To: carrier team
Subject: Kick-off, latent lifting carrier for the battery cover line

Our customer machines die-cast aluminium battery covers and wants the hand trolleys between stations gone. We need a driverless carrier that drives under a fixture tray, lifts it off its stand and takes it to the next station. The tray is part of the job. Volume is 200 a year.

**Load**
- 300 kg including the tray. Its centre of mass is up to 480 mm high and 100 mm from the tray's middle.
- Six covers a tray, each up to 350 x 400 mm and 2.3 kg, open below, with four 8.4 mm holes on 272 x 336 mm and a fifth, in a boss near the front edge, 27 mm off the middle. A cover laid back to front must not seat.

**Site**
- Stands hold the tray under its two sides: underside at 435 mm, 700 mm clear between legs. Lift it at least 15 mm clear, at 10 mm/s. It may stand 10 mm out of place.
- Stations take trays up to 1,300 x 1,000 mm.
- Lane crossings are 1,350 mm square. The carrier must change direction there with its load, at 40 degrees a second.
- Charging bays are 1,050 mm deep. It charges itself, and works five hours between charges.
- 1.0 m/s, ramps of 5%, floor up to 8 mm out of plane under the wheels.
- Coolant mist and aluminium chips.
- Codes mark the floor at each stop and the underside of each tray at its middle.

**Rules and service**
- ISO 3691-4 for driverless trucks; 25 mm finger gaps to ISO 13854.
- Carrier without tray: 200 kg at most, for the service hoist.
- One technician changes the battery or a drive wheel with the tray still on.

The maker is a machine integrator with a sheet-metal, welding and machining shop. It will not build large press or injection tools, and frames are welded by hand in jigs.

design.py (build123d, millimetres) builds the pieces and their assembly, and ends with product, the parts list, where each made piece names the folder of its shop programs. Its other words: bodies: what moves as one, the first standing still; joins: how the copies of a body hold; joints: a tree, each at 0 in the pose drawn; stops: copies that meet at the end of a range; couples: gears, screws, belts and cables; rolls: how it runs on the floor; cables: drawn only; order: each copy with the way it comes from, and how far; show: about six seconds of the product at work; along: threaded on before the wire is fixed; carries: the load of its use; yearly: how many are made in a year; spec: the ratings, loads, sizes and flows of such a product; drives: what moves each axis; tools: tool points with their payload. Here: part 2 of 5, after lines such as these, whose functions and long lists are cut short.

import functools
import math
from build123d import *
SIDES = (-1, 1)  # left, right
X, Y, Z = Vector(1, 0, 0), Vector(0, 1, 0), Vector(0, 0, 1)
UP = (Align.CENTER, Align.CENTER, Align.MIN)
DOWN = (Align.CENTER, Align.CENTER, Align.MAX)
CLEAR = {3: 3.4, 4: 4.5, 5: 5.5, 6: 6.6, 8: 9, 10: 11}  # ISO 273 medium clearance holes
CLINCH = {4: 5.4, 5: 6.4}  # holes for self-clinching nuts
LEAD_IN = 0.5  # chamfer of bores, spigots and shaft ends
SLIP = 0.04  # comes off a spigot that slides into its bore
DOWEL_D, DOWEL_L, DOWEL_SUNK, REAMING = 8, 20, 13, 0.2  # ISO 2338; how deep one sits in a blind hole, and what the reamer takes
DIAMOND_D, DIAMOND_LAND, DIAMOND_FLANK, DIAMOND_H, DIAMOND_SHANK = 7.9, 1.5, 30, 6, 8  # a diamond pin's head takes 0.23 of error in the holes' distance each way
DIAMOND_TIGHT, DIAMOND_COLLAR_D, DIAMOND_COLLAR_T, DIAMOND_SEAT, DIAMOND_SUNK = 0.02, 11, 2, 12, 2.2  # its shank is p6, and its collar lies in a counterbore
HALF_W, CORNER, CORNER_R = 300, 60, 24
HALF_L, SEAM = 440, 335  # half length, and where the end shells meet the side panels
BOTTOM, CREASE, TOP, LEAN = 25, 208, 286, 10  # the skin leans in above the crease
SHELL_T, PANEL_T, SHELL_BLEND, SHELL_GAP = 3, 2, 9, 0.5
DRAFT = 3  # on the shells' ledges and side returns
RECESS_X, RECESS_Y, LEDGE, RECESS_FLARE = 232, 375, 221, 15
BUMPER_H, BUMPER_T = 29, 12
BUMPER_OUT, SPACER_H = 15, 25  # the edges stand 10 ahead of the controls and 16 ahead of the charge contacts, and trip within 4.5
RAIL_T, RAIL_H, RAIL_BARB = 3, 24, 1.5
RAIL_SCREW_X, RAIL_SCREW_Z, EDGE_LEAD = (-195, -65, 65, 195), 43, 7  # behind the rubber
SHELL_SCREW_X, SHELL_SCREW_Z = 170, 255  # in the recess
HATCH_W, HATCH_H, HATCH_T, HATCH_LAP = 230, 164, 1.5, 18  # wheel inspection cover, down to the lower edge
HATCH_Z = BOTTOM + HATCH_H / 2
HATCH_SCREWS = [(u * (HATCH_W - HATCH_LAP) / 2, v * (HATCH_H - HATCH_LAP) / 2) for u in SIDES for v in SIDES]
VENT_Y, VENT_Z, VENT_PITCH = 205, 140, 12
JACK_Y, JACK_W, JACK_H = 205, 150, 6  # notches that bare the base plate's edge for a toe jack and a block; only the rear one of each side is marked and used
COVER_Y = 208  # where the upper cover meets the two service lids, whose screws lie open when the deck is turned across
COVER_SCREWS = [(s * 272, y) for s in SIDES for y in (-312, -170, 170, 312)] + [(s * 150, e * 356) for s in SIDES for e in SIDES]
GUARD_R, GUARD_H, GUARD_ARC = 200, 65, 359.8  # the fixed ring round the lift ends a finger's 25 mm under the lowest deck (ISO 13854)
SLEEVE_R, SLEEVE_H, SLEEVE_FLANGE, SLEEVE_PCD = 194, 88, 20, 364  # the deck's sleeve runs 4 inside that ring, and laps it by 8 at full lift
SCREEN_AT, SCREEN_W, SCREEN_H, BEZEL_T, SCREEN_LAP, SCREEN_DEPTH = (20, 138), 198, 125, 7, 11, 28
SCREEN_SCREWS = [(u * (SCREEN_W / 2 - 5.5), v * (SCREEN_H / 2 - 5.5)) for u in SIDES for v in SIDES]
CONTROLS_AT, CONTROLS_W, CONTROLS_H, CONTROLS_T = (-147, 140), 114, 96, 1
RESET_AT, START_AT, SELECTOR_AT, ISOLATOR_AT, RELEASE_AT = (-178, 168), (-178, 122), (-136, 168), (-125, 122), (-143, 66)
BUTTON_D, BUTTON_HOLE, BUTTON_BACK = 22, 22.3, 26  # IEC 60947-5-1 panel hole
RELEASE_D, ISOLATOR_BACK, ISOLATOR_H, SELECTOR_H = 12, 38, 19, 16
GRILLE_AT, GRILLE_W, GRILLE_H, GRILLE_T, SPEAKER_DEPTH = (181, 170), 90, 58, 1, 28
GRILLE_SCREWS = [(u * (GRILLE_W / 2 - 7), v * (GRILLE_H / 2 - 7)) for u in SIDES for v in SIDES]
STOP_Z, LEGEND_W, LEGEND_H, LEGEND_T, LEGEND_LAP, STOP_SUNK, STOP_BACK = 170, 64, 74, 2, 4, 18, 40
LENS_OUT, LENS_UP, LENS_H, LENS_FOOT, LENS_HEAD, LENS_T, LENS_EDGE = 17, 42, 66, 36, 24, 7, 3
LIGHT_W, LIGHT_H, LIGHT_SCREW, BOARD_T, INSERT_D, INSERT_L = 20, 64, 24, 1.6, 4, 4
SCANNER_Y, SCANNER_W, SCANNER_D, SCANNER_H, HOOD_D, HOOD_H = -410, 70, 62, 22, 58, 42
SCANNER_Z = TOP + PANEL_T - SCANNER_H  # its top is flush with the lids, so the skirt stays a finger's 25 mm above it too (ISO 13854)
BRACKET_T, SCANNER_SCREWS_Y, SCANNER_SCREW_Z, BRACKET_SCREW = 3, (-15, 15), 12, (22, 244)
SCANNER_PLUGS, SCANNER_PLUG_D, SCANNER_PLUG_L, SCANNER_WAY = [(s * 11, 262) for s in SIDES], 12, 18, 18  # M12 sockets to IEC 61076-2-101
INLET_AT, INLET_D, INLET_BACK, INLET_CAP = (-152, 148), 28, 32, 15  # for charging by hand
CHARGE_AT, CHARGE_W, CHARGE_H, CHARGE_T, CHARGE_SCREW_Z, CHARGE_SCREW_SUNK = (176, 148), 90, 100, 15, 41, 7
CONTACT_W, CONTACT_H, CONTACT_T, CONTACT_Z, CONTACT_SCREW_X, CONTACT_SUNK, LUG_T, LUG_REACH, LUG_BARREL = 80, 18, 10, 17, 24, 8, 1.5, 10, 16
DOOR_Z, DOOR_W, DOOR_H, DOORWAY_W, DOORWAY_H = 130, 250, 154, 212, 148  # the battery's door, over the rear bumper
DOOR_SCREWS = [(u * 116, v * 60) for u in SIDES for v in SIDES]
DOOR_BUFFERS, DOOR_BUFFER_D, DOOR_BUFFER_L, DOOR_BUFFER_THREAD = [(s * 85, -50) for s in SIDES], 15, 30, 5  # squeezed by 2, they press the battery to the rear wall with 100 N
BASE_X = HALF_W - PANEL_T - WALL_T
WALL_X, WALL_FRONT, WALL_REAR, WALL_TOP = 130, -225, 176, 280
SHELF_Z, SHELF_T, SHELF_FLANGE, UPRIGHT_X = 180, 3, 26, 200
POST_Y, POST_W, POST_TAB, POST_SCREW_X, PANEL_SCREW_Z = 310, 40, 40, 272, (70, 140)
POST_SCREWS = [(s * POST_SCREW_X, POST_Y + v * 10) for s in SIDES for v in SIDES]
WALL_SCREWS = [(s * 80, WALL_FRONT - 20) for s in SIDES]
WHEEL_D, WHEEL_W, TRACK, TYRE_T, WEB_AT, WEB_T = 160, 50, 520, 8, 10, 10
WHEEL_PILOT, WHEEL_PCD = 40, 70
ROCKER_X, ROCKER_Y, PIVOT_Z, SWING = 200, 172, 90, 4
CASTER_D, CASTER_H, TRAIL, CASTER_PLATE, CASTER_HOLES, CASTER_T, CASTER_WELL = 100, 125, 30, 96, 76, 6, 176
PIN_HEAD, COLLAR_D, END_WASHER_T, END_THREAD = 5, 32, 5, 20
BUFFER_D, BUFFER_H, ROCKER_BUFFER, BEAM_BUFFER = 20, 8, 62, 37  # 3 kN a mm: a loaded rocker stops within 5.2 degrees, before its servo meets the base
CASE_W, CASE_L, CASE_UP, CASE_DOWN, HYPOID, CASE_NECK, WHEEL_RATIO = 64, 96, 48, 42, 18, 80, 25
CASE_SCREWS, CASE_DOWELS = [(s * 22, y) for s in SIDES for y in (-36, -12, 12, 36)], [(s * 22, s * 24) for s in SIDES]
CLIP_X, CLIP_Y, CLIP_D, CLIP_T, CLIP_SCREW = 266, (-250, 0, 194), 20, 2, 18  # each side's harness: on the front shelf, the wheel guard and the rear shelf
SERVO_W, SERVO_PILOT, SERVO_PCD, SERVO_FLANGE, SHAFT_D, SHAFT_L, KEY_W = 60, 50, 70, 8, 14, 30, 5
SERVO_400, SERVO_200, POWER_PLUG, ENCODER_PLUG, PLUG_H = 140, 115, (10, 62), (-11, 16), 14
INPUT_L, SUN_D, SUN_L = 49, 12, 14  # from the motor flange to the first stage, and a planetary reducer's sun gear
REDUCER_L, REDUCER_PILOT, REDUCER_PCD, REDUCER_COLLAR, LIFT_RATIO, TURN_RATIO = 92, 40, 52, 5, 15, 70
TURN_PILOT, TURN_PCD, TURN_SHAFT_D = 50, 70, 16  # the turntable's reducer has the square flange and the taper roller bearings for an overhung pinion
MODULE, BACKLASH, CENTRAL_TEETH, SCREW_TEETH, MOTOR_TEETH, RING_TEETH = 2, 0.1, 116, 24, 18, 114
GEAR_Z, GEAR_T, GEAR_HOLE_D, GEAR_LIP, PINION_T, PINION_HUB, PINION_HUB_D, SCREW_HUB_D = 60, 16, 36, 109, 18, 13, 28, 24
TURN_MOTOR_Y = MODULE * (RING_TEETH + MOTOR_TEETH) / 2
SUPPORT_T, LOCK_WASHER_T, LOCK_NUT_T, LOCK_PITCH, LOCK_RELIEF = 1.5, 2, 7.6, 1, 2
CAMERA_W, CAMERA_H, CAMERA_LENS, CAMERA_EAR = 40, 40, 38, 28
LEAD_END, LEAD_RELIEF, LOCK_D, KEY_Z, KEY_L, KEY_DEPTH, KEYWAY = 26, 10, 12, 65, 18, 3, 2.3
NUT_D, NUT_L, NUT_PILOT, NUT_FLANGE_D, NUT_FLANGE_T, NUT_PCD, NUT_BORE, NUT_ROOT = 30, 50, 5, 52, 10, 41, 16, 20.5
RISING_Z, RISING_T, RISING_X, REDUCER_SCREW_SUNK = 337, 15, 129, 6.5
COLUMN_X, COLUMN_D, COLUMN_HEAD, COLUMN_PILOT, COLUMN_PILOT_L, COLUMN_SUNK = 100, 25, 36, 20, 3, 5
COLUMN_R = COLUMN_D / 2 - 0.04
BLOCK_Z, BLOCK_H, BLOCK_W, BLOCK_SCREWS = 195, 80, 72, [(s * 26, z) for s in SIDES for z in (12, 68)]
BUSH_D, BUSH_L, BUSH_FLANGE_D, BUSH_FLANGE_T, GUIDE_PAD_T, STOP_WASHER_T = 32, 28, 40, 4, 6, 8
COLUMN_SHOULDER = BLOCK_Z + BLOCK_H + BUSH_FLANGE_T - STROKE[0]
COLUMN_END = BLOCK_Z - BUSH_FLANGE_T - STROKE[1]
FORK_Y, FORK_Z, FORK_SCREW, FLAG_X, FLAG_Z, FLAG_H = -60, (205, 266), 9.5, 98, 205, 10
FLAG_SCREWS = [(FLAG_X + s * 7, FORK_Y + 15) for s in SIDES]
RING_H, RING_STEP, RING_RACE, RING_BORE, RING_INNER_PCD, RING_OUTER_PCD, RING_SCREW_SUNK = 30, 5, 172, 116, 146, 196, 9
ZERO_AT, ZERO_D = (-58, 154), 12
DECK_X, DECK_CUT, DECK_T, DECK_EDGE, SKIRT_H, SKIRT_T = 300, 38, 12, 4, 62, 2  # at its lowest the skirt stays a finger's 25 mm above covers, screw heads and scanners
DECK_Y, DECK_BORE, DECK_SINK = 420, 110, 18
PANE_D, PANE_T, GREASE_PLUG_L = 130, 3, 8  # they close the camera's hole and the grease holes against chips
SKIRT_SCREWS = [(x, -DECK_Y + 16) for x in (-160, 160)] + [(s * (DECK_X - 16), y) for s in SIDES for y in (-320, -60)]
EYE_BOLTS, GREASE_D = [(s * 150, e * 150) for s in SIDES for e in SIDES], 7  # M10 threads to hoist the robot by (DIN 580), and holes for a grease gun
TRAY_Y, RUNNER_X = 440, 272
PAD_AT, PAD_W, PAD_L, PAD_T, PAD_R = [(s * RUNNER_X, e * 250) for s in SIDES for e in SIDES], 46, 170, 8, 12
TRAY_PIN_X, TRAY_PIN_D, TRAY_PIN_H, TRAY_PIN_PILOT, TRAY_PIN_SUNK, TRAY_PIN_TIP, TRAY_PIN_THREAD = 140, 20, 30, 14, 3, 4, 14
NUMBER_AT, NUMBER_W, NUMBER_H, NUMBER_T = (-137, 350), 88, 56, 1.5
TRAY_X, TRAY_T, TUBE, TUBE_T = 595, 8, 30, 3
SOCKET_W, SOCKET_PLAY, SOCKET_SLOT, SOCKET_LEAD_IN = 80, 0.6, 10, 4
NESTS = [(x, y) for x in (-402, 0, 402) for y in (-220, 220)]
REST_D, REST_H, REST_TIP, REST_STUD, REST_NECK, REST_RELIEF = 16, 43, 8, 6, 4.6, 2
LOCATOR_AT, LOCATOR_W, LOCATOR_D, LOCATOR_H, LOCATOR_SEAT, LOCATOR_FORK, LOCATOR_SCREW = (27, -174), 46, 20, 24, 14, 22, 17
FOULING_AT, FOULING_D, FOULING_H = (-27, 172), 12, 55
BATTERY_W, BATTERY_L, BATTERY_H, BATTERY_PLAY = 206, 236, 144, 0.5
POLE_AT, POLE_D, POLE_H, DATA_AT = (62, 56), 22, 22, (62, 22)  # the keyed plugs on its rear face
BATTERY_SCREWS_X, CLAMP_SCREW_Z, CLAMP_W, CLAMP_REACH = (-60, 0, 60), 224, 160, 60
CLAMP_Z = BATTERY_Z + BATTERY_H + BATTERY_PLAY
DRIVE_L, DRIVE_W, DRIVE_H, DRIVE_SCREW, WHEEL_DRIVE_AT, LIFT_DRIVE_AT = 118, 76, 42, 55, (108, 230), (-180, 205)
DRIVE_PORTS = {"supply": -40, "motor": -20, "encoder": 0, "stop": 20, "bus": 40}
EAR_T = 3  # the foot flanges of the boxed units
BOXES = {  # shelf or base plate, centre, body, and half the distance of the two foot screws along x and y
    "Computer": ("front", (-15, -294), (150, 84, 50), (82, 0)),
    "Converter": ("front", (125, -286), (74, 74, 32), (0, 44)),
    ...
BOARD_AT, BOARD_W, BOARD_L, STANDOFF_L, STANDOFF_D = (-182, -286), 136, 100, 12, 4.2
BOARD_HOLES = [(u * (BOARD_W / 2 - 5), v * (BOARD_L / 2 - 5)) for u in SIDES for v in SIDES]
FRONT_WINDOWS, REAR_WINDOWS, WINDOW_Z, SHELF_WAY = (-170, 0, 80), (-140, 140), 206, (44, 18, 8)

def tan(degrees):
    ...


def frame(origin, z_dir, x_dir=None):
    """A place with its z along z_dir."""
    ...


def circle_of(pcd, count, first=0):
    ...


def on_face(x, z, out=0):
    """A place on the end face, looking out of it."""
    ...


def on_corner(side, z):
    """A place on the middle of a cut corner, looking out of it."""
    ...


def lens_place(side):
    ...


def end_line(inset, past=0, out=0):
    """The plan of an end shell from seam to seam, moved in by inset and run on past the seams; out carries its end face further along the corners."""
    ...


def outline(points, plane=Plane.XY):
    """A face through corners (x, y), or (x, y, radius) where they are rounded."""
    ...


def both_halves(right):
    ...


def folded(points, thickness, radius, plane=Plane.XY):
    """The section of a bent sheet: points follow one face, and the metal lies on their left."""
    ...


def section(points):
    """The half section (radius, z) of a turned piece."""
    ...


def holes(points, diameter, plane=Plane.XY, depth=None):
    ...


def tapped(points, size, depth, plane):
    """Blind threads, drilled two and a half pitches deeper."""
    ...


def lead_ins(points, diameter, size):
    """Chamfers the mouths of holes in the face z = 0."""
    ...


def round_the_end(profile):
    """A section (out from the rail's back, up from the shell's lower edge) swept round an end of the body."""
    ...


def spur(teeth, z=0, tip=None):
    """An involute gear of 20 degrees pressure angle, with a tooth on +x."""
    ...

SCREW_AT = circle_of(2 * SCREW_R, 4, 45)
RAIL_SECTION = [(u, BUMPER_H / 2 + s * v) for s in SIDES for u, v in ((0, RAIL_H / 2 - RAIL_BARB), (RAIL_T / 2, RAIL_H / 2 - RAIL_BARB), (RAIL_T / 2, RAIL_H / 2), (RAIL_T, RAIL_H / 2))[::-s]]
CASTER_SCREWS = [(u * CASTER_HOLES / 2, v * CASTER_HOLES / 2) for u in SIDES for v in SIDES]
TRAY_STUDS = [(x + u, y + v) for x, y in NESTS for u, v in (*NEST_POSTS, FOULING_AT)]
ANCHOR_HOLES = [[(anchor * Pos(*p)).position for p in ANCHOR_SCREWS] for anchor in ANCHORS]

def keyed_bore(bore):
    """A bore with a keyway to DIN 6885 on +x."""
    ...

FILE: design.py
def make_rising_plate():
    top, columns = Plane.XY.offset(RISING_T), [(s * COLUMN_X, 0) for s in SIDES]
    motor = [(x, TURN_MOTOR_Y + y) for x, y in circle_of(TURN_PCD, 4, 45)]
    with BuildPart() as plate:
        extrude(outline(both_halves([(RISING_X, -RISING_X, 30), (RISING_X, RISING_X - 4, 36), (66, TURN_MOTOR_Y + 42, 40)])), RISING_T)
        holes([(0, 0)], CAMERA_LENS + 1)
        holes([(s * CAMERA_EAR, 0) for s in SIDES] + FLAG_SCREWS + [(p.X, p.Y) for p in ANCHOR_HOLES[1]], 4)
        holes(SCREW_AT, NUT_D)
        lead_ins(SCREW_AT, NUT_D, 2 * LEAD_IN)
        holes([(x + u, y + v) for x, y in SCREW_AT for u, v in circle_of(NUT_PCD, 4)], CLEAR[5])
        holes(circle_of(RING_INNER_PCD, 8, 22.5), 8)
        holes(circle_of(RING_INNER_PCD, 2, 90), DOWEL_D)
        holes([(0, -RING_INNER_PCD / 2)], DIAMOND_SEAT, top, DIAMOND_SUNK)
        holes([(0, TURN_MOTOR_Y)], TURN_PILOT)
        lead_ins([(0, TURN_MOTOR_Y)], TURN_PILOT, LEAD_IN)
        holes(motor, CLEAR[6])
        holes(motor, 10.5, top, REDUCER_SCREW_SUNK)
        holes(columns, CLEAR[8])
        holes(columns, 15, top, COLUMN_SUNK)
        holes(columns, COLUMN_PILOT, depth=COLUMN_PILOT_L + 0.5)
        lead_ins(columns, COLUMN_PILOT, LEAD_IN)
        holes([ZERO_AT], ZERO_D + 0.5)
    return plate.part


def make_guide_column():
    """z = 0 under the rising plate. Its shoulder is the lower hard stop, the washer on its end the upper."""
    r, head, pilot = COLUMN_R, COLUMN_HEAD / 2, (COLUMN_PILOT - SLIP) / 2
    shoulder, end = COLUMN_SHOULDER - RISING_Z, COLUMN_END - RISING_Z
    with BuildPart() as column:
        revolve(section([(0, end), (r - 1, end), (r, end + 1), (r, shoulder, LEAD_IN), (head, shoulder), (head, 0), (pilot, 0), (pilot, COLUMN_PILOT_L - LEAD_IN), (pilot - LEAD_IN, COLUMN_PILOT_L), (0, COLUMN_PILOT_L)]))
        for z in (end, COLUMN_PILOT_L):
            tapped([(0, 0)], 8, END_THREAD, Plane.XY.offset(z))
    return column.part


def make_guide_block():
    """Its back, toward +x, is screwed to a guide pad."""
    back = WALL_X - GUIDE_PAD_T - COLUMN_X
    with BuildPart() as block:
        extrude(outline([(back, -BLOCK_W / 2), (back, BLOCK_W / 2), (4, BLOCK_W / 2, 8), (-24, 18, 14), (-24, -18, 14), (4, -BLOCK_W / 2, 8)]), BLOCK_H)
        holes([(0, 0)], BUSH_D)
        tapped(BLOCK_SCREWS, 8, 17, Plane.YZ.offset(back))
    return block.part


def make_stop_washer():
    with BuildPart() as washer:
        Cylinder(COLUMN_HEAD / 2, STOP_WASHER_T, align=UP)
        holes([(0, 0)], CLEAR[8])
    return washer.part


def make_guide_bush():
    """Pressed in, 0.07 tight; that closes its bore by the 0.04 that it is turned over size."""
    r, bore = BUSH_D / 2 + 0.035, COLUMN_D / 2 + 0.02
    with BuildPart() as piece:
        revolve(section([(bore, -BUSH_L), (r - LEAD_IN, -BUSH_L), (r, LEAD_IN - BUSH_L), (r, 0), (BUSH_FLANGE_D / 2, 0), (BUSH_FLANGE_D / 2, BUSH_FLANGE_T), (bore + LEAD_IN, BUSH_FLANGE_T), (bore, BUSH_FLANGE_T - LEAD_IN)]))
    return piece.part


def make_lift_flag():
    """Hangs under the rising plate; its tab passes through the two fork switches, and the slots centre it in them."""
    low = FLAG_Z - RISING_Z
    with BuildPart() as flag:
        extrude(folded([(24, 0), (-PANEL_T / 2, 0), (-PANEL_T / 2, low)], PANEL_T, PANEL_T, Plane.YZ), 30, both=True)
        extrude(outline([(-13, 1), (-13, low), (22, low), (22, low + FLAG_H), (10, low + FLAG_H, 2), (10, -30), (13, -22), (13, 1)], Plane.XZ), 30, both=True, mode=Mode.INTERSECT)
        with BuildSketch():
            with Locations(*[(x - FLAG_X, y - FORK_Y) for x, y in FLAG_SCREWS]):
                SlotOverall(CLEAR[4] + 3, CLEAR[4], rotation=90)
        extrude(amount=-PANEL_T, mode=Mode.SUBTRACT)
    return flag.part


# Deck


def deck_half(end):
    return [(-DECK_X, end), (-DECK_X, DECK_CUT - DECK_Y), (DECK_CUT - DECK_X, -DECK_Y), (DECK_X - DECK_CUT, -DECK_Y), (DECK_X, DECK_CUT - DECK_Y), (DECK_X, end)]


def make_deck_plate():
    corners = [(x, y, 4 * SKIRT_T) for x, y in deck_half(0)[1:-1]]
    top, pins = Plane.XY.offset(DECK_T), [(s * TRAY_PIN_X, 0) for s in SIDES]
    with BuildPart() as plate:
        extrude(outline(corners + [(-x, -y, r) for x, y, r in corners]), DECK_T)
        fillet(plate.edges().group_by(Axis.Z)[-1], DECK_EDGE)
        holes([(0, 0)], DECK_BORE)  # the tray camera's view
        with Locations(*[(x, y, DECK_T) for x, y in circle_of(RING_OUTER_PCD, 8, 22.5)], *[frame((x, y, 0), -Z) for x, y in pins]):
            CounterSinkHole(CLEAR[8] / 2, DECK_SINK / 2, counter_sink_angle=90)
        holes(circle_of(RING_OUTER_PCD, 2, 90), DOWEL_D)
        holes([(0, -RING_OUTER_PCD / 2)], DIAMOND_SEAT, depth=DIAMOND_SUNK)
        holes(SKIRT_SCREWS + [(-x, -y) for x, y in SKIRT_SCREWS] + circle_of(SLEEVE_PCD, 6), 5)
        holes([ZERO_AT], 8)
        holes(EYE_BOLTS, 10)
        holes(SCREW_AT, GREASE_D)  # over the lift screws and, an eighth of a turn on, over the turntable's pinion
        holes(pins, TRAY_PIN_PILOT, top, TRAY_PIN_SUNK + 0.5)
    return plate.part


def make_deck_skirt():
    """One half of the skirt, with three tabs under the deck plate; z = 0 on the tabs."""
    bend, tab = 2 * SKIRT_T, 26
    tabs = [(frame((0, -DECK_Y, 0), X, Y), 420)] + [(frame((s * DECK_X, -190, 0), Y * s, X * -s), 310) for s in SIDES]
    with BuildPart() as skirt:
        extrude(folded(deck_half(-0.5), SKIRT_T, 3 * SKIRT_T), -SKIRT_H)
        for place, length in tabs:
            with Locations(place):
                Box(4 * SKIRT_T, 2 * (bend + SKIRT_T), length + 4 * SKIRT_T, mode=Mode.SUBTRACT)
            extrude(folded([(tab, 0), (0, 0), (0, -3 * bend)], SKIRT_T, SKIRT_T, Plane(place)), length / 2, both=True)
        holes(SKIRT_SCREWS, CLEAR[5])
    return skirt.part


def rounded_plate(width, height, thickness, radius):
    with BuildPart() as plate:
        with BuildSketch():
            RectangleRounded(width, height, radius)
        extrude(amount=thickness)
    return plate.part


def make_deck_pad():
    return rounded_plate(PAD_W, PAD_L, PAD_T, PAD_R)


def make_number_plate():
    return rounded_plate(NUMBER_W, NUMBER_H, NUMBER_T, 3)


def make_tray_pin():
    """Its cone and the socket's chamfer find the tray from 12 mm off; the robot docks within 5 mm each way and 1 degree, 9 mm here."""
    r, pilot = TRAY_PIN_D / 2, (TRAY_PIN_PILOT - SLIP) / 2
    with BuildPart() as pin:
        revolve(section([(0, -TRAY_PIN_SUNK), (pilot - LEAD_IN, -TRAY_PIN_SUNK), (pilot, LEAD_IN - TRAY_PIN_SUNK), (pilot, 0), (r, 0), (r, PAD_T + TRAY_T), (TRAY_PIN_TIP / 2, TRAY_PIN_H, 1), (0, TRAY_PIN_H)]))
        tapped([(0, 0)], 8, TRAY_PIN_THREAD, Plane.XY.offset(-TRAY_PIN_SUNK))
    return pin.part


# Shells and covers


def shell_plan(inset, lean, z):
    line = end_line(inset + lean, 60)
    return outline([line[0], *[(x, y, CORNER_R - inset) for x, y in line[1:-1]], line[-1]], Plane.XY.offset(z))


@functools.cache
def shell_body(inset, past):
    """An end of the body, moved in by inset and run on past its trim lines. Moved in by the wall, it is the face of the forming tool."""
    crease, high = CREASE - inset * tan(LEAN / 2), TOP + 30
    cheek, ledge, deep = RECESS_X + inset * tan(45 - RECESS_FLARE / 2), LEDGE - inset * tan(45 - DRAFT / 2), 100
    with BuildPart() as recess:
        for out in (0, deep):
            with BuildSketch(Plane.XZ.offset(RECESS_Y - inset + out)):
                with Locations((0, ledge - out * tan(DRAFT))):
                    Rectangle(2 * (cheek + out * tan(RECESS_FLARE)), 2 * deep, align=(Align.CENTER, Align.MIN))
        loft(ruled=True)
        fillet([e for e in recess.edges() if e.center().Y > -HALF_L and e.center().Z < LEDGE + 1.5 * deep], SHELL_BLEND + inset)
    with BuildPart() as body:
        extrude(shell_plan(inset, 0, BOTTOM - 30), crease - BOTTOM + 30)
        loft([shell_plan(inset, 0, crease), shell_plan(inset, (high - crease) * tan(LEAN), high)], ruled=True)
        add(recess.part, mode=Mode.SUBTRACT)
        fillet([e for e in body.edges(Select.NEW) if e.center().Z < high - 1], SHELL_BLEND - inset)
        with Locations((0, past - SEAM, BOTTOM - past)):
            Box(3 * HALF_W, HALF_L, TOP - SHELL_GAP - BOTTOM + 2 * past, align=(Align.CENTER, Align.MAX, Align.MIN), mode=Mode.INTERSECT)
    return body.part


def shell_cutouts(end):
    """What is drilled and routed out of the front or rear shell: round holes as (place, diameter); the windows of the end face, and the corner's, as (place, outline)."""
    in_recess = lambda x, z: frame((x, -RECESS_Y, z), -Y)
    window = lambda w, h: outline(both_halves([(w / 2, -h / 2, 4), (w / 2, h / 2, 4)]))
    rounds = [(on_face(x, RAIL_SCREW_Z), CLEAR[4]) for x in RAIL_SCREW_X] + [(in_recess(s * SHELL_SCREW_X, SHELL_SCREW_Z), CLEAR[4]) for s in SIDES] + [(on_face(0, RAIL_SCREW_Z), EDGE_LEAD)]
    rounds += [(lens_place(s) * Pos(0, y), d) for s in SIDES for y, d in ((-LIGHT_SCREW, CLEAR[3]), (0, BUTTON_HOLE), (LIGHT_SCREW, CLEAR[3]))]
    rounds += [(in_recess(s * BRACKET_SCREW[0], BRACKET_SCREW[1]), CLEAR[4]) for s in SIDES] + [(in_recess(*at), SCANNER_WAY) for at in SCANNER_PLUGS]
    corner = (on_corner(1, STOP_Z), window(LEGEND_W - 2 * LEGEND_LAP + 1, LEGEND_H - 2 * LEGEND_LAP + 1))
    if end == "rear":
        rounds += [(on_face(*INLET_AT), INLET_D + 0.3)] + [(on_face(x, DOOR_Z + z), CLEAR[4]) for x, z in DOOR_SCREWS]
        return rounds, [(on_face(*CHARGE_AT), window(CHARGE_W + 2, CHARGE_H + 2)), (on_face(0, DOOR_Z), window(DOORWAY_W, DOORWAY_H))], corner
    rounds += [(on_face(*at), BUTTON_HOLE) for at in (RESET_AT, START_AT, SELECTOR_AT, ISOLATOR_AT)] + [(on_face(*RELEASE_AT), RELEASE_D + 0.3)]
    rounds += [(on_face(*SCREEN_AT) * Pos(*p), CLEAR[3]) for p in SCREEN_SCREWS] + [(on_face(*GRILLE_AT) * Pos(*p), CLEAR[4]) for p in GRILLE_SCREWS]
    return rounds, [(on_face(*SCREEN_AT), window(SCREEN_W - 2 * SCREEN_LAP + 1, SCREEN_H - 2 * SCREEN_LAP + 1)), (on_face(*GRILLE_AT), window(GRILLE_W - 26, GRILLE_H - 14))], corner


def end_shell(end):
    rounds, windows, corner = shell_cutouts(end)
    with BuildPart() as shell:
        add(shell_body(0, 0))
        add(shell_body(SHELL_T, 20), mode=Mode.SUBTRACT)
        for place, diameter in rounds:
            with Locations(place):
                Hole(diameter / 2, SHELL_T + 1)
        for place, shape in (*windows, corner):
            extrude(shape.moved(place), SHELL_T + 1, both=True, mode=Mode.SUBTRACT)
    return shell.part


def make_front_shell():
    return end_shell("front")


def make_rear_shell():
    return end_shell("rear")


def make_side_panel():
    """x = 0 on its outer face. The wheel comes out through the notch behind the inspection cover."""
    top = -(TOP - CREASE) * tan(LEAN)
    with BuildPart() as panel:
        extrude(folded([(0, BOTTOM), (0, CREASE), (top, TOP), (top - 24, TOP)], PANEL_T, PANEL_T, Plane.XZ), SEAM - 1, both=True)
        with BuildSketch(Plane.YZ):
            with Locations((0, BOTTOM)):
                RectangleRounded(HATCH_W - 2 * HATCH_LAP, 2 * (HATCH_H - HATCH_LAP), 8)
            with Locations(*[(s * JACK_Y, BOTTOM) for s in SIDES]):
                RectangleRounded(JACK_W, 2 * JACK_H, 3)
            with Locations(*[(s * VENT_Y, VENT_Z) for s in SIDES]), GridLocations(VENT_PITCH, 0, 7, 1):
                SlotOverall(80, 5, rotation=90)
        extrude(amount=-PANEL_T, mode=Mode.SUBTRACT)
        holes([(y, HATCH_Z + z) for y, z in HATCH_SCREWS], CLINCH[4], Plane.YZ)
        holes([(s * POST_Y, z) for s in SIDES for z in PANEL_SCREW_Z], CLEAR[4], Plane.YZ)
        holes([(x - HALF_W, y) for x, y in COVER_SCREWS if x > UPRIGHT_X], CLINCH[4])
    return panel.part


def make_inspection_cover():
    with BuildPart() as cover:
        add(rounded_plate(HATCH_W, HATCH_H, HATCH_T, 6))
        holes(HATCH_SCREWS, CLEAR[4])
    return cover.part


def make_battery_door():
    with BuildPart() as door:
        add(rounded_plate(DOOR_W, DOOR_H, PANEL_T, 6))
        holes(DOOR_SCREWS + DOOR_BUFFERS, CLEAR[4])
    return door.part


def top_sheet(front, back):
    """What lies between y = front and y = back of the sheet that closes the body."""
    lean = (TOP - CREASE) * tan(LEAN)
    _, (x0, y0), _ = end_line(lean)[:2:-1]
    reach = (x0 - y0 - RECESS_X - RECESS_Y) / (1 + tan(RECESS_FLARE))
    corner = [(RECESS_X, RECESS_Y, SHELL_BLEND), (RECESS_X + reach * tan(RECESS_FLARE), RECESS_Y + reach, SHELL_BLEND), (x0, -y0, CORNER_R), (HALF_W - lean, SEAM)]
    with BuildPart() as sheet:
        extrude(outline(both_halves([(p[0], -p[1], *p[2:]) for p in corner] + corner[::-1])), PANEL_T)
        extrude(outline(both_halves([(HALF_W, front), (HALF_W, back)])), PANEL_T, mode=Mode.INTERSECT)
        holes([(x, y) for x, y in COVER_SCREWS if front < y < back], CLEAR[4])
    return sheet.part


def make_upper_cover():
    with BuildPart() as cover:
        add(top_sheet(-COVER_Y, COVER_Y))
        holes([(0, 0)], 2 * GUARD_R - 14)
    return cover.part


def make_service_lid():
    """Over the controllers at the front, over fuses and contactors at the rear; it lifts over the scanner and slides out under the deck."""
    return top_sheet(-HALF_L, -COVER_Y - SHELL_GAP)


def hoop(radius, height):
    with BuildPart() as ring:
        revolve(section([(radius - PANEL_T, 0), (radius, 0), (radius, height), (radius - PANEL_T, height)]), revolution_arc=GUARD_ARC)
    return ring.part


def make_guard_ring():
    return hoop(GUARD_R, GUARD_H)


def make_guard_sleeve():
    """Hangs from the deck inside the guard ring, and shuts in the gears and screws over the whole stroke."""
    return hoop(SLEEVE_R, SLEEVE_H)


def make_sleeve_flange():
    with BuildPart() as flange:
        add(plain_ring(2 * (SLEEVE_R - SLEEVE_FLANGE), 2 * SLEEVE_R, PANEL_T))
        holes(circle_of(SLEEVE_PCD, 6), CLEAR[5])
    return flange.part


def make_bumper_spacer():
    """Flat bar between shell and rail, mitred to follow the corners; y = 0 on the shell."""
    half = end_line(0)[3][0] - CORNER_R * tan(22.5)
    with BuildPart() as spacer:
        extrude(outline(both_halves([(half, 0), (half - BUMPER_OUT, -BUMPER_OUT)])), SPACER_H / 2, both=True)
        rise = RAIL_SCREW_Z - BOTTOM - BUMPER_H / 2
        holes([(x, rise) for x in RAIL_SCREW_X], CLEAR[4], Plane.XZ)
        holes([(0, rise)], EDGE_LEAD, Plane.XZ)
    return spacer.part


def make_bumper_rail():
    """The T section that is sold with the rubber edge, which clips over it."""
    with BuildPart() as rail:
        add(round_the_end(RAIL_SECTION))
        holes([(x, RAIL_SCREW_Z) for x in RAIL_SCREW_X], CLEAR[4], Plane.XZ.offset(HALF_L + BUMPER_OUT), 2 * RAIL_T)
        holes([(0, RAIL_SCREW_Z)], EDGE_LEAD, Plane.XZ.offset(HALF_L + BUMPER_OUT), 2 * RAIL_T)
    return rail.part


def make_lens():
    """z = 0 on the shell, over the hole for the diodes; the light board's screws hold it from inside."""
    with BuildPart() as lens:
        extrude(outline(both_halves([(LENS_FOOT / 2, -LENS_H / 2, 8), (LENS_HEAD / 2, LENS_H / 2, 8)])), LENS_T)
        fillet(lens.edges().group_by(Axis.Z)[-1], LENS_EDGE)
        holes([(0, s * LIGHT_SCREW) for s in SIDES], INSERT_D, depth=INSERT_L + 1)  # for brass inserts
    return lens.part


def make_light_board():
    with BuildPart() as board:
        add(rounded_plate(LIGHT_W, LIGHT_H, BOARD_T, 2))
        holes([(0, s * LIGHT_SCREW) for s in SIDES], 3.2)
    return board.part


def make_control_plate():
    with BuildPart() as plate:
        add(rounded_plate(CONTROLS_W, CONTROLS_H, CONTROLS_T, 4))
        holes([(x - CONTROLS_AT[0], z - CONTROLS_AT[1]) for x, z in (RESET_AT, START_AT, SELECTOR_AT, ISOLATOR_AT)], BUTTON_HOLE)
    return plate.part


def make_grille():
    with BuildPart() as grille:
        with BuildSketch():
            RectangleRounded(GRILLE_W, GRILLE_H, 3)
            with GridLocations(5, 5, 12, 8):
                Circle(1.25, mode=Mode.SUBTRACT)
        extrude(amount=GRILLE_T)
        holes(GRILLE_SCREWS, CLEAR[4])
    return grille.part


def make_scanner_bracket():
    """y = 0 on the recess wall, z = 0 under the scanner's housing. Wide holes in the cheeks let the scanner be levelled."""
    out, reach, low = SCANNER_W / 2 + BRACKET_T, RECESS_Y + SCANNER_Y - SCANNER_D / 2 + 2, BRACKET_SCREW[1] - SCANNER_Z - 9
    with BuildPart() as bracket:
        extrude(folded([(out, reach), (out, 0), (-out, 0), (-out, reach)], BRACKET_T, BRACKET_T, Plane.XY.offset(low)), SCANNER_H - low)
        extrude(outline(both_halves([(out - 7, low, 3), (out - 7, 0, 2), (out + 1, 0), (out + 1, SCANNER_H)]), Plane.XZ), -reach, mode=Mode.INTERSECT)
        holes([(RECESS_Y + SCANNER_Y + y, SCANNER_SCREW_Z) for y in SCANNER_SCREWS_Y], 3.8, Plane.YZ)
        holes([(s * BRACKET_SCREW[0], BRACKET_SCREW[1] - SCANNER_Z) for s in SIDES], CLEAR[4], Plane.XZ)
        holes([(x, z - SCANNER_Z) for x, z in SCANNER_PLUGS], SCANNER_WAY, Plane.XZ)
    return bracket.part


# Shelves and electrics


def box_screws(shelf):
    return [(x + s * u, y + s * v) for on, (x, y), _, (u, v) in BOXES.values() if on == shelf for s in SIDES]


def shelf_blank(inner_edge, windows, clip_y):
    """A shelf with the upright that backs the shell's recess and carries a scanner and a service lid."""
    face, wide = SHELL_T - RECESS_Y, BASE_X - 2
    with BuildPart() as shelf:
        extrude(folded([(face + SHELF_FLANGE, TOP), (face, TOP), (face, SHELF_Z), (inner_edge, SHELF_Z)], SHELF_T, SHELF_T, Plane.YZ), wide, both=True)
        extrude(outline(both_halves([(UPRIGHT_X, face - 1), (UPRIGHT_X, face + SHELF_FLANGE + 1), (wide, -POST_Y - POST_W / 2, 5), (wide, inner_edge, 5)])), TOP, mode=Mode.INTERSECT)
        with BuildSketch(Plane.XZ.offset(-face)):
            with Locations(*[(x, WINDOW_Z) for x in windows]):
                RectangleRounded(*SHELF_WAY)
        extrude(amount=-SHELF_T, mode=Mode.SUBTRACT)
        holes([(x, -y) for x, y in POST_SCREWS], CLEAR[4])
        holes([(s * (CLIP_X + CLIP_SCREW), clip_y) for s in SIDES], CLINCH[4])
        holes([(x, y) for x, y in COVER_SCREWS if y < -SEAM], CLINCH[4], Plane.XY.offset(TOP), 2 * SHELF_T)
        holes([(s * x, z) for s in SIDES for x, z in ((SHELL_SCREW_X, SHELL_SCREW_Z), BRACKET_SCREW)], CLINCH[4], Plane.XZ)
        holes(SCANNER_PLUGS, SCANNER_WAY, Plane.XZ)
    return shelf.part

def make_front_shelf():
    with BuildPart() as shelf:
        add(shelf_blank(WALL_FRONT - 3, FRONT_WINDOWS, CLIP_Y[0]))
        holes(WALL_SCREWS, CLEAR[4])
        holes(box_screws("front"), CLINCH[4])
        holes([(BOARD_AT[0] + x, BOARD_AT[1] + y) for x, y in BOARD_HOLES], STANDOFF_D)
    return shelf.part


def make_rear_shelf():
    """Two wings, between which the battery slides out; it is fitted turned half round."""
    with BuildPart() as shelf:
        add(shelf_blank(-WALL_REAR - 6, REAR_WINDOWS, -CLIP_Y[2]))
        with BuildSketch(Plane.XZ):
            with Locations((0, SHELF_Z)):
                RectangleRounded(DOORWAY_W, 2 * (WINDOW_Z + 2 - SHELF_Z), 4)
        extrude(amount=HALF_L, mode=Mode.SUBTRACT)
        holes([(-x, -y) for x, y in box_screws("rear")], CLINCH[4], Plane.XY.offset(SHELF_Z), 2 * SHELF_T)
    return shelf.part


def make_battery_clamp():
    """The battery slides in under it; its slots set the play."""
    with BuildPart() as clamp:
        extrude(folded([(0, CLAMP_SCREW_Z + 10 - CLAMP_Z), (0, 0), (CLAMP_REACH, 0)], SHELF_T, SHELF_T, Plane.YZ), CLAMP_W / 2, both=True)
        with BuildSketch(Plane.XZ):
            with Locations(*[(x, CLAMP_SCREW_Z - CLAMP_Z) for x in BATTERY_SCREWS_X]):
                SlotOverall(CLEAR[5] + 3, CLEAR[5], rotation=90)
        extrude(amount=-SHELF_T, mode=Mode.SUBTRACT)
    return clamp.part


def make_charge_block():
    top, contacts = Plane.XY.offset(CHARGE_T), [(0, s * CONTACT_Z) for s in SIDES]
    with BuildPart() as block:
        add(rounded_plate(CHARGE_W, CHARGE_H, CHARGE_T, 4))
        with BuildSketch(top):
            with Locations(*contacts):
                RectangleRounded(CONTACT_W + 0.4, CONTACT_H + 0.4, 5.2)
        extrude(amount=-CONTACT_SUNK, mode=Mode.SUBTRACT)
        with BuildSketch():
            with Locations(*contacts):
                RectangleRounded(32, 13, 5.5)  # the cable lug bears on the copper itself
        extrude(amount=CHARGE_T, mode=Mode.SUBTRACT)
        holes([(s * CONTACT_SCREW_X, y) for s in SIDES for _, y in contacts], CLEAR[5])
        holes([(0, s * CHARGE_SCREW_Z) for s in SIDES], CLEAR[4])
        holes([(0, s * CHARGE_SCREW_Z) for s in SIDES], 8, top, CHARGE_SCREW_SUNK)
    return block.part


def make_charge_contact():
    with BuildPart() as contact:
        add(rounded_plate(CONTACT_W, CONTACT_H, CONTACT_T, 5))
        holes([(s * CONTACT_SCREW_X, 0) for s in (-1, 0, 1)], 5)
    return contact.part


def make_distribution_board():
    with BuildPart() as board:
        add(rounded_plate(BOARD_W, BOARD_L, BOARD_T, 3))
        holes(BOARD_HOLES, 3.2)
    return board.part


# Tray


def make_tray_plate():
    with BuildPart() as plate:
        add(rounded_plate(2 * TRAY_X, 2 * TRAY_Y, TRAY_T, 2))
        holes(TRAY_STUDS, REST_STUD)
        holes([(x + LOCATOR_AT[0] + s * LOCATOR_SCREW, y + LOCATOR_AT[1]) for x, y in NESTS for s in SIDES], CLEAR[5])
    return plate.part


def tube(length, mitred):
    """Square tube along x; the long side of a mitred one is toward -y."""
    with BuildPart() as piece:
        with BuildSketch(Plane.YZ):
            Rectangle(TUBE, TUBE)
            Rectangle(TUBE - 2 * TUBE_T, TUBE - 2 * TUBE_T, mode=Mode.SUBTRACT)
        extrude(amount=length / 2, both=True)
        if mitred:
            extrude(outline(both_halves([(length / 2, -TUBE / 2), (length / 2 - TUBE, TUBE / 2)])), TUBE, both=True, mode=Mode.INTERSECT)
    return piece.part


def make_long_tube():
    return tube(2 * TRAY_X, True)


def make_short_tube():
    return tube(2 * TRAY_Y, True)


def make_runner():
    return tube(2 * (TRAY_Y - TUBE), False)


def socket_blank():
    with BuildPart() as plate:
        with BuildSketch():
            Rectangle(2 * RUNNER_X - TUBE, SOCKET_W)
            with Locations((-TRAY_PIN_X, 0)):
                Circle((TRAY_PIN_D + SOCKET_PLAY) / 2, mode=Mode.SUBTRACT)
            with Locations((TRAY_PIN_X, 0)):
                SlotOverall(TRAY_PIN_D + SOCKET_SLOT, TRAY_PIN_D + SOCKET_PLAY, mode=Mode.SUBTRACT)
        extrude(amount=TRAY_T)
    return plate.part


def make_socket_plate():
    """A hole and a slot for the deck's pins, chamfered from below; the tray's code goes between them."""
    with BuildPart() as plate:
        add(socket_blank())
        chamfer([edge for wire in plate.faces().sort_by(Axis.Z)[0].inner_wires() for edge in wire.edges()], SOCKET_LEAD_IN)
    return plate.part


def stud_post(d, top):
    """An M6 stud below, a cross hole to tighten it by, and the half section top above."""
    stud = REST_STUD / 2
    with BuildPart() as post:
        revolve(section([(0, -TRAY_T), (stud - LEAD_IN, -TRAY_T), (stud, LEAD_IN - TRAY_T), (stud, -REST_RELIEF), (REST_NECK / 2, -REST_RELIEF), (REST_NECK / 2, 0), (d / 2, 0), *top]))
        holes([(0, 12)], 5, Plane.YZ)
    return post.part


def make_nest_post():
    """Its tip enters the casting."""
    tip = REST_TIP / 2 - 0.1
    return stud_post(REST_D, [(REST_D / 2, REST_H), (tip, REST_H), (tip, REST_H + 5), (tip - 1.5, REST_H + 8), (0, REST_H + 8)])


def make_fouling_pin():
    """Stands free in a casting's hollow. One laid the wrong way round lands on it with its locating boss, and stays off the posts' tips."""
    r = FOULING_D / 2
    return stud_post(FOULING_D, [(r, FOULING_H - LEAD_IN), (r - LEAD_IN, FOULING_H), (0, FOULING_H)])


def make_locator():
    """A forked block round the dowel that fixes a casting's front edge."""
    with BuildPart() as block:
        Box(LOCATOR_W, LOCATOR_D, LOCATOR_H, align=UP)
        with Locations((0, 0, LOCATOR_SEAT)):
            Box(LOCATOR_FORK, LOCATOR_D, LOCATOR_H, align=UP, mode=Mode.SUBTRACT)
        holes([(0, 0)], DOWEL_D)
        holes([(s * LOCATOR_SCREW, 0) for s in SIDES], 5)
    return block.part


# Standard parts


def hex_socket(across, top, depth):
    with BuildSketch(Plane.XY.offset(top - depth)) as socket:
        RegularPolygon(across / 2, 6, major_radius=False)
    extrude(socket.sketch, depth, mode=Mode.SUBTRACT)


def shank(d, length):
    tip = min(0.12 * d, 0.6)
    return [(0, -length), (d / 2 - tip, -length), (d / 2, tip - length)]


@functools.cache
def cap_screw(d, length):  # ISO 4762
    head, key = {3: (5.5, 2.5), 4: (7, 3), 5: (8.5, 4), 6: (10, 5), 8: (13, 6)}[d]
    with BuildPart() as screw:
        revolve(section([*shank(d, length), (d / 2, 0), (head / 2, 0), (head / 2, 0.9 * d), (head / 2 - 0.09 * d, d), (0, d)]))
        hex_socket(key, d, 0.55 * d)
    return screw.part


@functools.cache
def button_screw(d, length):  # ISO 7380
    head, key, high = 1.9 * d, {3: 2, 4: 2.5, 5: 3}[d], 0.55 * d
    with BuildPart() as screw:
        revolve(section([*shank(d, length), (d / 2, 0), (head / 2, 0), (head / 2, 0.15 * high), (0.43 * head, 0.5 * high), (0.22 * head, high), (0, high)]))
        hex_socket(key, high, 0.6 * high)
    return screw.part


def countersunk_screw(d, length):  # ISO 10642
    with BuildPart() as screw:
        revolve(section([*shank(d, length), (d / 2, -0.62 * d), (1.12 * d, 0), (0, 0)]))
        hex_socket(5, 0, 3.5)
    return screw.part


def set_screw(d, length):  # ISO 4026
    with BuildPart() as screw:
        revolve(section([*shank(d, length), (d / 2, 0), (0, 0)]))
        hex_socket(d / 2, 0, 2.3)
    return screw.part


def hex_nut(d, across, high):
    with BuildPart() as nut:
        with BuildSketch():
            RegularPolygon(across / 2, 6, major_radius=False)
            Circle(d / 2, mode=Mode.SUBTRACT)
        extrude(amount=high)
    return nut.part


def plain_ring(bore, outside, high, align=UP):
    with BuildPart() as ring:
        Cylinder(outside / 2, high, align=align)
        Hole(bore / 2)
    return ring.part


def turned(points):
    with BuildPart() as piece:
        revolve(section(points))
    return piece.part


def dowel(length):
    r = DOWEL_D / 2
    return turned([(0, 0), (r - 0.8, 0), (r, 0.8), (r, length - 0.8), (r - 0.8, length), (0, length)])


def make_diamond_pin():
    """z = 0 in the joint's face. Its two lands lie on y, square to the line to the round dowel, so it only clocks the joint.
    It is pressed in up to its collar, which the other piece then shuts in."""
    r, head, land, collar = (DOWEL_D + DIAMOND_TIGHT) / 2, DIAMOND_D / 2, DIAMOND_LAND / 2, DIAMOND_COLLAR_D / 2
    end, neck = -DIAMOND_SUNK - DIAMOND_SHANK, DIAMOND_COLLAR_T - DIAMOND_SUNK
    tip, apex = neck + DIAMOND_H, math.sqrt(head**2 - land**2) + land / tan(DIAMOND_FLANK)
    waist = apex * tan(DIAMOND_FLANK)
    with BuildPart() as pin:
        revolve(section([(0, neck), (head, neck), (head, tip - 2 * LEAD_IN), (head - 2 * LEAD_IN, tip), (0, tip)]))
        extrude(outline([(waist, 0), (0, apex), (-waist, 0), (0, -apex)]), DIAMOND_H, both=True, mode=Mode.INTERSECT)
        revolve(section([(0, end), (r - LEAD_IN, end), (r, end + 2 * LEAD_IN), (r, -DIAMOND_SUNK), (collar, -DIAMOND_SUNK), (collar, neck), (0, neck)]))
    return pin.part


def bearing_rings(sizes, race):
    """The inner and the outer ring of a sealed bearing, parted at the diameter race."""
    bore, outside, width = sizes
    return plain_ring(bore, race, width), plain_ring(race + 0.1, outside, width)


def make_key():
    with BuildPart() as key:
        with BuildSketch(Plane.YZ):
            SlotOverall(KEY_L, KEY_W, rotation=90)
        extrude(amount=KEY_W)
    return key.part


def cable_bush(hole, length):
    """z = 0 under its flange. The rubber is 0.5 tight in its hole."""
    r = hole / 2 + 0.25
    return turned([(r - 1.5, -length), (r, -length), (r, 0), (r + 1.5, 0), (r + 1.5, 1.5), (r - 1.5, 1.5)])


def edge_grommet(way, sheet):
    """Lines a cable way in a sheet that lies from z = 0 to sheet."""
    w, h, r = way
    with BuildPart() as grommet:
        add(rounded_plate(w, h, sheet, r))
        with Locations((0, 0, -1), (0, 0, sheet)):
            add(rounded_plate(w + 3, h + 3, 1, r + 1.5))
        with Locations((0, 0, -1)):
            add(rounded_plate(w - 3, h - 3, sheet + 2, r - 1.5), mode=Mode.SUBTRACT)
    return grommet.part


def p_clip(d, screw):
    """Its eye lies along y, and its screw goes in at x = -screw."""
    with BuildPart() as clip:
        with BuildSketch(Plane.XZ):
            Rectangle(screw + 6, CLIP_T, align=(Align.MAX, Align.MIN))
            with Locations((0, CLIP_T + d / 2 + 0.5)):
                Circle(d / 2 + CLIP_T)
                Circle(d / 2, mode=Mode.SUBTRACT)
        extrude(amount=6, both=True)
        holes([(-screw, 0)], CLEAR[4])
    return clip.part


def make_cable_lug():
    with BuildPart() as lug:
        with BuildSketch():
            with Locations((4.5, 0)):
                SlotOverall(20, 11)
        extrude(amount=LUG_T)
        with Locations((LUG_REACH, 0)):
            Cylinder(4, LUG_BARREL, align=UP)
        holes([(0, 0)], 5.3)
    return lug.part


def clinch_nut(d):
    shank, body = CLINCH[d] / 2, {4: 7.9, 5: 8.7}[d] / 2
    return turned([(d / 2, -0.9), (shank, -0.9), (shank, 0), (body, 0), (body, 2), (d / 2, 2)])


def make_lock_nut():
    with BuildPart() as nut:
        add(plain_ring(LOCK_D, 21, LOCK_NUT_T))
        with PolarLocations(10.5, 4):
            Box(3, 3, LOCK_NUT_T, align=UP, mode=Mode.SUBTRACT)
    return nut.part


def make_buffer():
    return turned([*shank(6, 8), (3, 0), (BUFFER_D / 2, 0), (BUFFER_D / 2, BUFFER_H), (0, BUFFER_H)])


def make_door_buffer():
    with BuildPart() as buffer:
        Cylinder(DOOR_BUFFER_D / 2, DOOR_BUFFER_L, align=DOWN)
        holes([(0, 0)], 4, depth=DOOR_BUFFER_THREAD)
    return buffer.part


# Bought units


def make_camera_pane():
    """Glued on the deck over the tray camera's hole; it stays 5 mm under the tray."""
    return turned([(0, 0), (PANE_D / 2, 0), (PANE_D / 2, PANE_T), (0, PANE_T)])


def make_grease_plug():
    """z = 0 under its head. The rubber is 0.5 tight in its hole."""
    r = GREASE_D / 2 + 0.25
    return turned([(0, -GREASE_PLUG_L), (r, -GREASE_PLUG_L), (r, 0), (r + 2, 0), (r + 2, 1.5), (0, 1.5)])


def rotor_line(length, gap):
    """Front journal, magnet rotor, brake hub and encoder disc."""
    steps = [(8.5, -14), (15, 50 - length), (7, 44 - length), (20, 36 - length), (7, 18 - length), (16, 15 - length)]
    points, z = [], gap
    for k, (r, end) in enumerate(steps):
        end -= gap if k % 2 else -gap
        points += [(r + gap, z), (r + gap, end)]
        z = end
    return [*points, (0, z)]


def servo_case(length):
    """z = 0 on the flange; behind it stator, brake and encoder housings, with their two plugs on +y."""
    with BuildPart() as case:
        add(rounded_plate(SERVO_W, SERVO_W, -SERVO_FLANGE, 5))
        Cylinder((SERVO_PILOT - SLIP) / 2, 3, align=UP)
        for across, start, end in ((SERVO_W - 1, SERVO_FLANGE, length - 52), (SERVO_W, length - 52, length - 26), (SERVO_W - 3, length - 26, length)):
            with BuildSketch(Plane.XY.offset(-start)):
                Rectangle(across, across)
                with Locations(*circle_of(SERVO_PCD + 14, 4, 45)):
                    RectangleRounded(22, 22, 6, mode=Mode.SUBTRACT)
            extrude(amount=start - end)
        with Locations(*[(x, SERVO_W / 2 - 2, back - length) for x, back in (POWER_PLUG, ENCODER_PLUG)]):
            Box(16, PLUG_H + 2, 18, align=(Align.CENTER, Align.MIN, Align.CENTER))
        revolve(section([(0, 3), (8.55, 3), *rotor_line(length, 0.05)[1:]]), mode=Mode.SUBTRACT)
        holes(circle_of(SERVO_PCD, 4, 45), CLEAR[5])
    return case.part


def shaft_key(shaft, start, end):
    with Locations((0, 0, start)):
        Box(shaft / 2 + 2, KEY_W, end - start, align=(Align.MIN, Align.CENTER, Align.MIN))


def servo_rotor(length):
    r = SHAFT_D / 2 - 0.005
    with BuildPart() as rotor:
        revolve(section([(0, SHAFT_L), (r - LEAD_IN, SHAFT_L), (r, SHAFT_L - LEAD_IN), (r, 0), *rotor_line(length, 0)]))
        shaft_key(SHAFT_D, 8, SHAFT_L - 2)
    return rotor.part


def make_reducer_input(sun=False):
    """The keyed hub that takes a servo's shaft; z = 0 on the motor flange."""
    with BuildPart() as hub:
        revolve(section([(0, 5), (12, 5), (12, 22), (15, 22), (15, 28), (12, 28), (12, INPUT_L), (0, INPUT_L)]))
        if sun:
            with Locations((0, 0, INPUT_L)):
                Cylinder(SUN_D / 2, SUN_L, align=UP)
        extrude(keyed_bore(SHAFT_D), SHAFT_L + 1, mode=Mode.SUBTRACT)
    return hub.part


def motor_socket(place):
    """Cuts the pilot, the input hub's room and four M5 threads into a reducer's motor flange."""
    room = turned([(0, 0), (SERVO_PILOT / 2, 0), (SERVO_PILOT / 2, 4), (12.05, 4), (12.05, 21.95), (15.05, 21.95), (15.05, 28.05), (12.05, 28.05), (12.05, INPUT_L + 0.05), (0, INPUT_L + 0.05)])
    add(room.moved(place), mode=Mode.SUBTRACT)
    holes(circle_of(SERVO_PCD, 4, 45), 5, Plane(place), 11)


WHEEL_MOTOR = frame((0, -CASE_NECK, HYPOID), Y, -X)
WHEEL_FLANGE = (TRACK - WHEEL_W) / 2 + WEB_AT - ROCKER_X


def output_line(gap):
    return [(22.5 + gap, -CASE_W / 2), (22.5 + gap, -8 - gap), (30 + gap, -8 - gap), (30 + gap, 8 + gap), (22.5 + gap, 8 + gap), (22.5 + gap, CASE_W / 2 + 1)]


def make_wheel_reducer_case():
    """Its output, along x, can be had on either side."""
    with BuildPart() as case:
        extrude(outline(both_halves([(CASE_L / 2, -CASE_DOWN, 26), (CASE_L / 2, CASE_UP, 2)]), Plane.YZ), CASE_W / 2, both=True)
        with Locations(WHEEL_MOTOR):
            add(rounded_plate(SERVO_W, SERVO_W, 14, 5))
            Cylinder(28, CASE_NECK - CASE_L / 2 + 6, align=UP)
        add(turned([(0, -CASE_W / 2), *output_line(0.05), (0, CASE_W / 2 + 1)]).moved(frame((0, 0, 0), X)), mode=Mode.SUBTRACT)
        motor_socket(WHEEL_MOTOR)
        holes(CASE_SCREWS, 8, Plane.XY.offset(CASE_UP), 14)
        holes(CASE_DOWELS, DOWEL_D, Plane.XY.offset(CASE_UP), DOWEL_L / 2 + 1)
    return case.part


def make_wheel_reducer_output():
    pilot = (WHEEL_PILOT - SLIP) / 2
    with BuildPart() as output:
        revolve(section([(0, -CASE_W / 2), *output_line(0), (42, CASE_W / 2 + 1), (42, WHEEL_FLANGE), (pilot, WHEEL_FLANGE), (pilot, WHEEL_FLANGE + 7), (pilot - 1, WHEEL_FLANGE + 8), (0, WHEEL_FLANGE + 8)]))
        holes(circle_of(WHEEL_PCD, 6), 8)
    return output.part


def carrier_line(shaft, gap):
    journal, end = shaft / 2 + 1.5 + gap, INPUT_L + 0.1 - REDUCER_L - 2 * gap
    return [(journal, REDUCER_COLLAR), (journal, gap - 20), (22 + gap, gap - 20), (22 + gap, end), (0, end)]


def planetary_case(pilot_d, pcd, shaft):
    """z = 0 on the output face, which is square where the bolt circle is wider than the case."""
    with BuildPart() as case:
        pilot = (pilot_d - SLIP) / 2
        revolve(section([(0, 3), (pilot - LEAD_IN, 3), (pilot, 3 - LEAD_IN), (pilot, 0), (31, 0), (31, -24), (30, -24), (30, 20 - REDUCER_L), (0, 20 - REDUCER_L)]))
        with Locations((0, 0, -REDUCER_L)):
            add(rounded_plate(SERVO_W, SERVO_W, 20, 5))
        if pcd > SERVO_W:
            add(rounded_plate(SERVO_W + 4, SERVO_W + 4, -24, 5))
        revolve(section([(0, REDUCER_COLLAR), *carrier_line(shaft, 0.05)]), mode=Mode.SUBTRACT)
        motor_socket(Pos(0, 0, -REDUCER_L))
        holes(circle_of(pcd, 4, 45), 6, depth=14)
    return case.part


def planetary_output(shaft):
    r, end = shaft / 2 - 0.005, REDUCER_COLLAR + SHAFT_L
    with BuildPart() as output:
        revolve(section([(0, end), (r - LEAD_IN, end), (r, end - LEAD_IN), (r, REDUCER_COLLAR), *carrier_line(shaft, 0)]))
        holes([(0, 0)], SUN_D + 0.1, Plane.XY.offset(INPUT_L - REDUCER_L), SUN_L + 0.1)
        shaft_key(shaft, REDUCER_COLLAR + 3, end - 2)
    return output.part


def race_line(gap, low, high):
    r, middle = RING_RACE / 2 + gap, RING_H / 2
    return [(r, low), (r, middle - 3), (r + 3, middle), (r, middle + 3), (r, high)]


def make_slewing_inner():
    high = RING_H - RING_STEP
    with BuildPart() as ring:
        revolve(section([(RING_BORE / 2, 0), *race_line(0, 0, high), (RING_BORE / 2, high)]))
        holes(circle_of(RING_INNER_PCD, 8, 22.5), CLEAR[8])
        holes(circle_of(RING_INNER_PCD, 8, 22.5), 14, Plane.XY.offset(high), RING_SCREW_SUNK)
        holes(circle_of(RING_INNER_PCD, 2, 90), DOWEL_D, depth=12)
    return ring.part


def make_slewing_outer():
    top = Plane.XY.offset(RING_H)
    with BuildPart() as ring:
        extrude(spur(RING_TEETH, RING_STEP), GEAR_T, dir=Z)
        with Locations((0, 0, RING_H)):
            Cylinder(RING_OUTER_PCD / 2 + 10, RING_H - RING_STEP - GEAR_T, align=DOWN)
        revolve(section([(0, 0), *race_line(0.07, 0, RING_H), (0, RING_H)]), mode=Mode.SUBTRACT)
        holes(circle_of(RING_OUTER_PCD, 8, 22.5), 8, top, 16)
        holes(circle_of(RING_OUTER_PCD, 2, 90), DOWEL_D, top, 10)
    return ring.part


def swivel_line(gap):
    return [(0, gap - 4), (26 + gap, gap - 4), (26 + gap, -12 - gap), (20 + gap, -12 - gap), (20 + gap, -16.5)]


def make_caster_top():
    """z = 0 on the mounting face, for all three parts of the caster but the wheels."""
    with BuildPart() as top:
        add(rounded_plate(CASTER_PLATE, CASTER_PLATE, -CASTER_T, 10))
        Cylinder(34, 16, align=DOWN)
        revolve(section([*swivel_line(0.05), (0, -16.5)]), mode=Mode.SUBTRACT)
        holes(CASTER_SCREWS, CLEAR[8])
    return top.part


def make_caster_fork():
    axle = CASTER_D / 2 - CASTER_H
    with BuildPart() as fork:
        revolve(section([*swivel_line(0), (32, -16.5), (32, -22), (0, -22)]))
        extrude(outline([(-26, -20), (26, -20), (TRAIL + 18, axle + 2, 20), (TRAIL + 8, axle - 18, 12), (TRAIL - 14, axle - 14, 12)], Plane.YZ), 6, both=True)
        holes([(TRAIL, axle)], 15.1, Plane.YZ)
    return fork.part


def make_caster_wheels():
    r = CASTER_D / 2
    half = [(7.5, 6.1), (14, 6.1), (14, 7), (r, 7, 3), (r, 27, 4), (r - 9, 27), (r - 12, 22), (14, 22), (14, 26), (0, 26)]
    return turned([(p[0], -p[1], *p[2:]) for p in half[::-1]] + half)


def make_camera():
    """z = 0 on its ears; the lens and its ring light look along -z."""
    with BuildPart() as camera:
        add(rounded_plate(CAMERA_W, CAMERA_W, CAMERA_H, 4))
        add(rounded_plate(2 * CAMERA_EAR + 12, 16, 4, 5))
        revolve(section([(0, 0), (CAMERA_LENS / 2, 0), (CAMERA_LENS / 2, -20), (11, -20), (9, -17), (0, -17)]))
        holes([(s * CAMERA_EAR, 0) for s in SIDES], CLEAR[4])
    return camera.part


def make_fork_switch():
    """z = 0 on the wall."""
    with BuildPart() as switch:
        Box(2 * FORK_SCREW + 7, 8, 7, align=UP)
        with Locations(*[(s * 4.6, 0) for s in SIDES]):
            Box(4, 8, 18, align=UP)
        holes([(s * FORK_SCREW, 0) for s in SIDES], 3.2)
    return switch.part


def make_zero_switch():
    return turned([(0, -14), (4, -14), (4, -8), (ZERO_D / 2, -8), (ZERO_D / 2, 35), (0, 35)])


def make_battery():
    """A slide-in pack: z runs from its chamfered nose to the face with handle and plugs, y is upward."""
    with BuildPart() as battery:
        add(rounded_plate(BATTERY_W, BATTERY_H, BATTERY_L, 5))
        chamfer(battery.edges().group_by(Axis.Z)[0], 3)
        extrude(folded(both_halves([(55, BATTERY_L), (55, BATTERY_L + 25)]), 4, 4, Plane.XZ.offset(12)), 16)
        with Locations(*[(s * POLE_AT[0], POLE_AT[1], BATTERY_L) for s in SIDES], (*DATA_AT, BATTERY_L)):  # minus, plus and data: touch-proof sockets, with their angled plugs
            Cylinder(POLE_D / 2, POLE_H / 4, align=UP)
            add(rounded_plate(POLE_D + 6, POLE_D - 6, POLE_H, 3))
    return battery.part


def make_servo_drive():
    with BuildPart() as drive:
        add(rounded_plate(DRIVE_L, DRIVE_W, EAR_T, 3))
        add(rounded_plate(DRIVE_L - 18, DRIVE_W, DRIVE_H - 8, 3))
        with Locations(*[(x, 0) for x in DRIVE_PORTS.values()]):
            Box(14, 44, DRIVE_H, align=UP)
        holes([(s * DRIVE_SCREW, 0) for s in SIDES], CLEAR[4])
    return drive.part


def shelf_box(name):
    """A boxed unit on its two feet, with what stands on its lid."""
    _, _, (w, d, h), (u, v) = BOXES[name]
    with BuildPart() as box:
        add(rounded_plate(w, d, h, w / 2 - 2 if "contactor" in name else 3))
        add(rounded_plate(2 * u + 12 if u else min(w, 30), 2 * v + 12 if v else min(d, 60), EAR_T, 3))
        with Locations((0, 0, h)):
            if name in ("Computer", "Converter", "Precharge resistor", "Brake chopper"):
                with GridLocations(8, 0, int(w / 8) - 1, 1):
                    Box(5, d, 8, align=DOWN, mode=Mode.SUBTRACT)  # cooling fins
            elif name not in ("Wi-Fi client", "Inertial unit"):
                with GridLocations(0, d - 20, 1, 2):
                    Box(w - 26, 10, 12, align=UP)  # terminals
        holes([(s * u, s * v) for s in SIDES], CLEAR[4])
    return box.part


# Bought fittings of the shells; z = 0 on the face that they stand on


def make_screen():
    with BuildPart() as screen:
        add(rounded_plate(SCREEN_W, SCREEN_H, BEZEL_T, 3))
        chamfer(screen.edges().group_by(Axis.Z)[-1], 1)
        add(rounded_plate(SCREEN_W - 2 * SCREEN_LAP, SCREEN_H - 2 * SCREEN_LAP, -SHELL_T - SCREEN_DEPTH, 4))
        add(make_screen_glass(), mode=Mode.SUBTRACT)
        holes(SCREEN_SCREWS, 3, depth=5.6)
    return screen.part
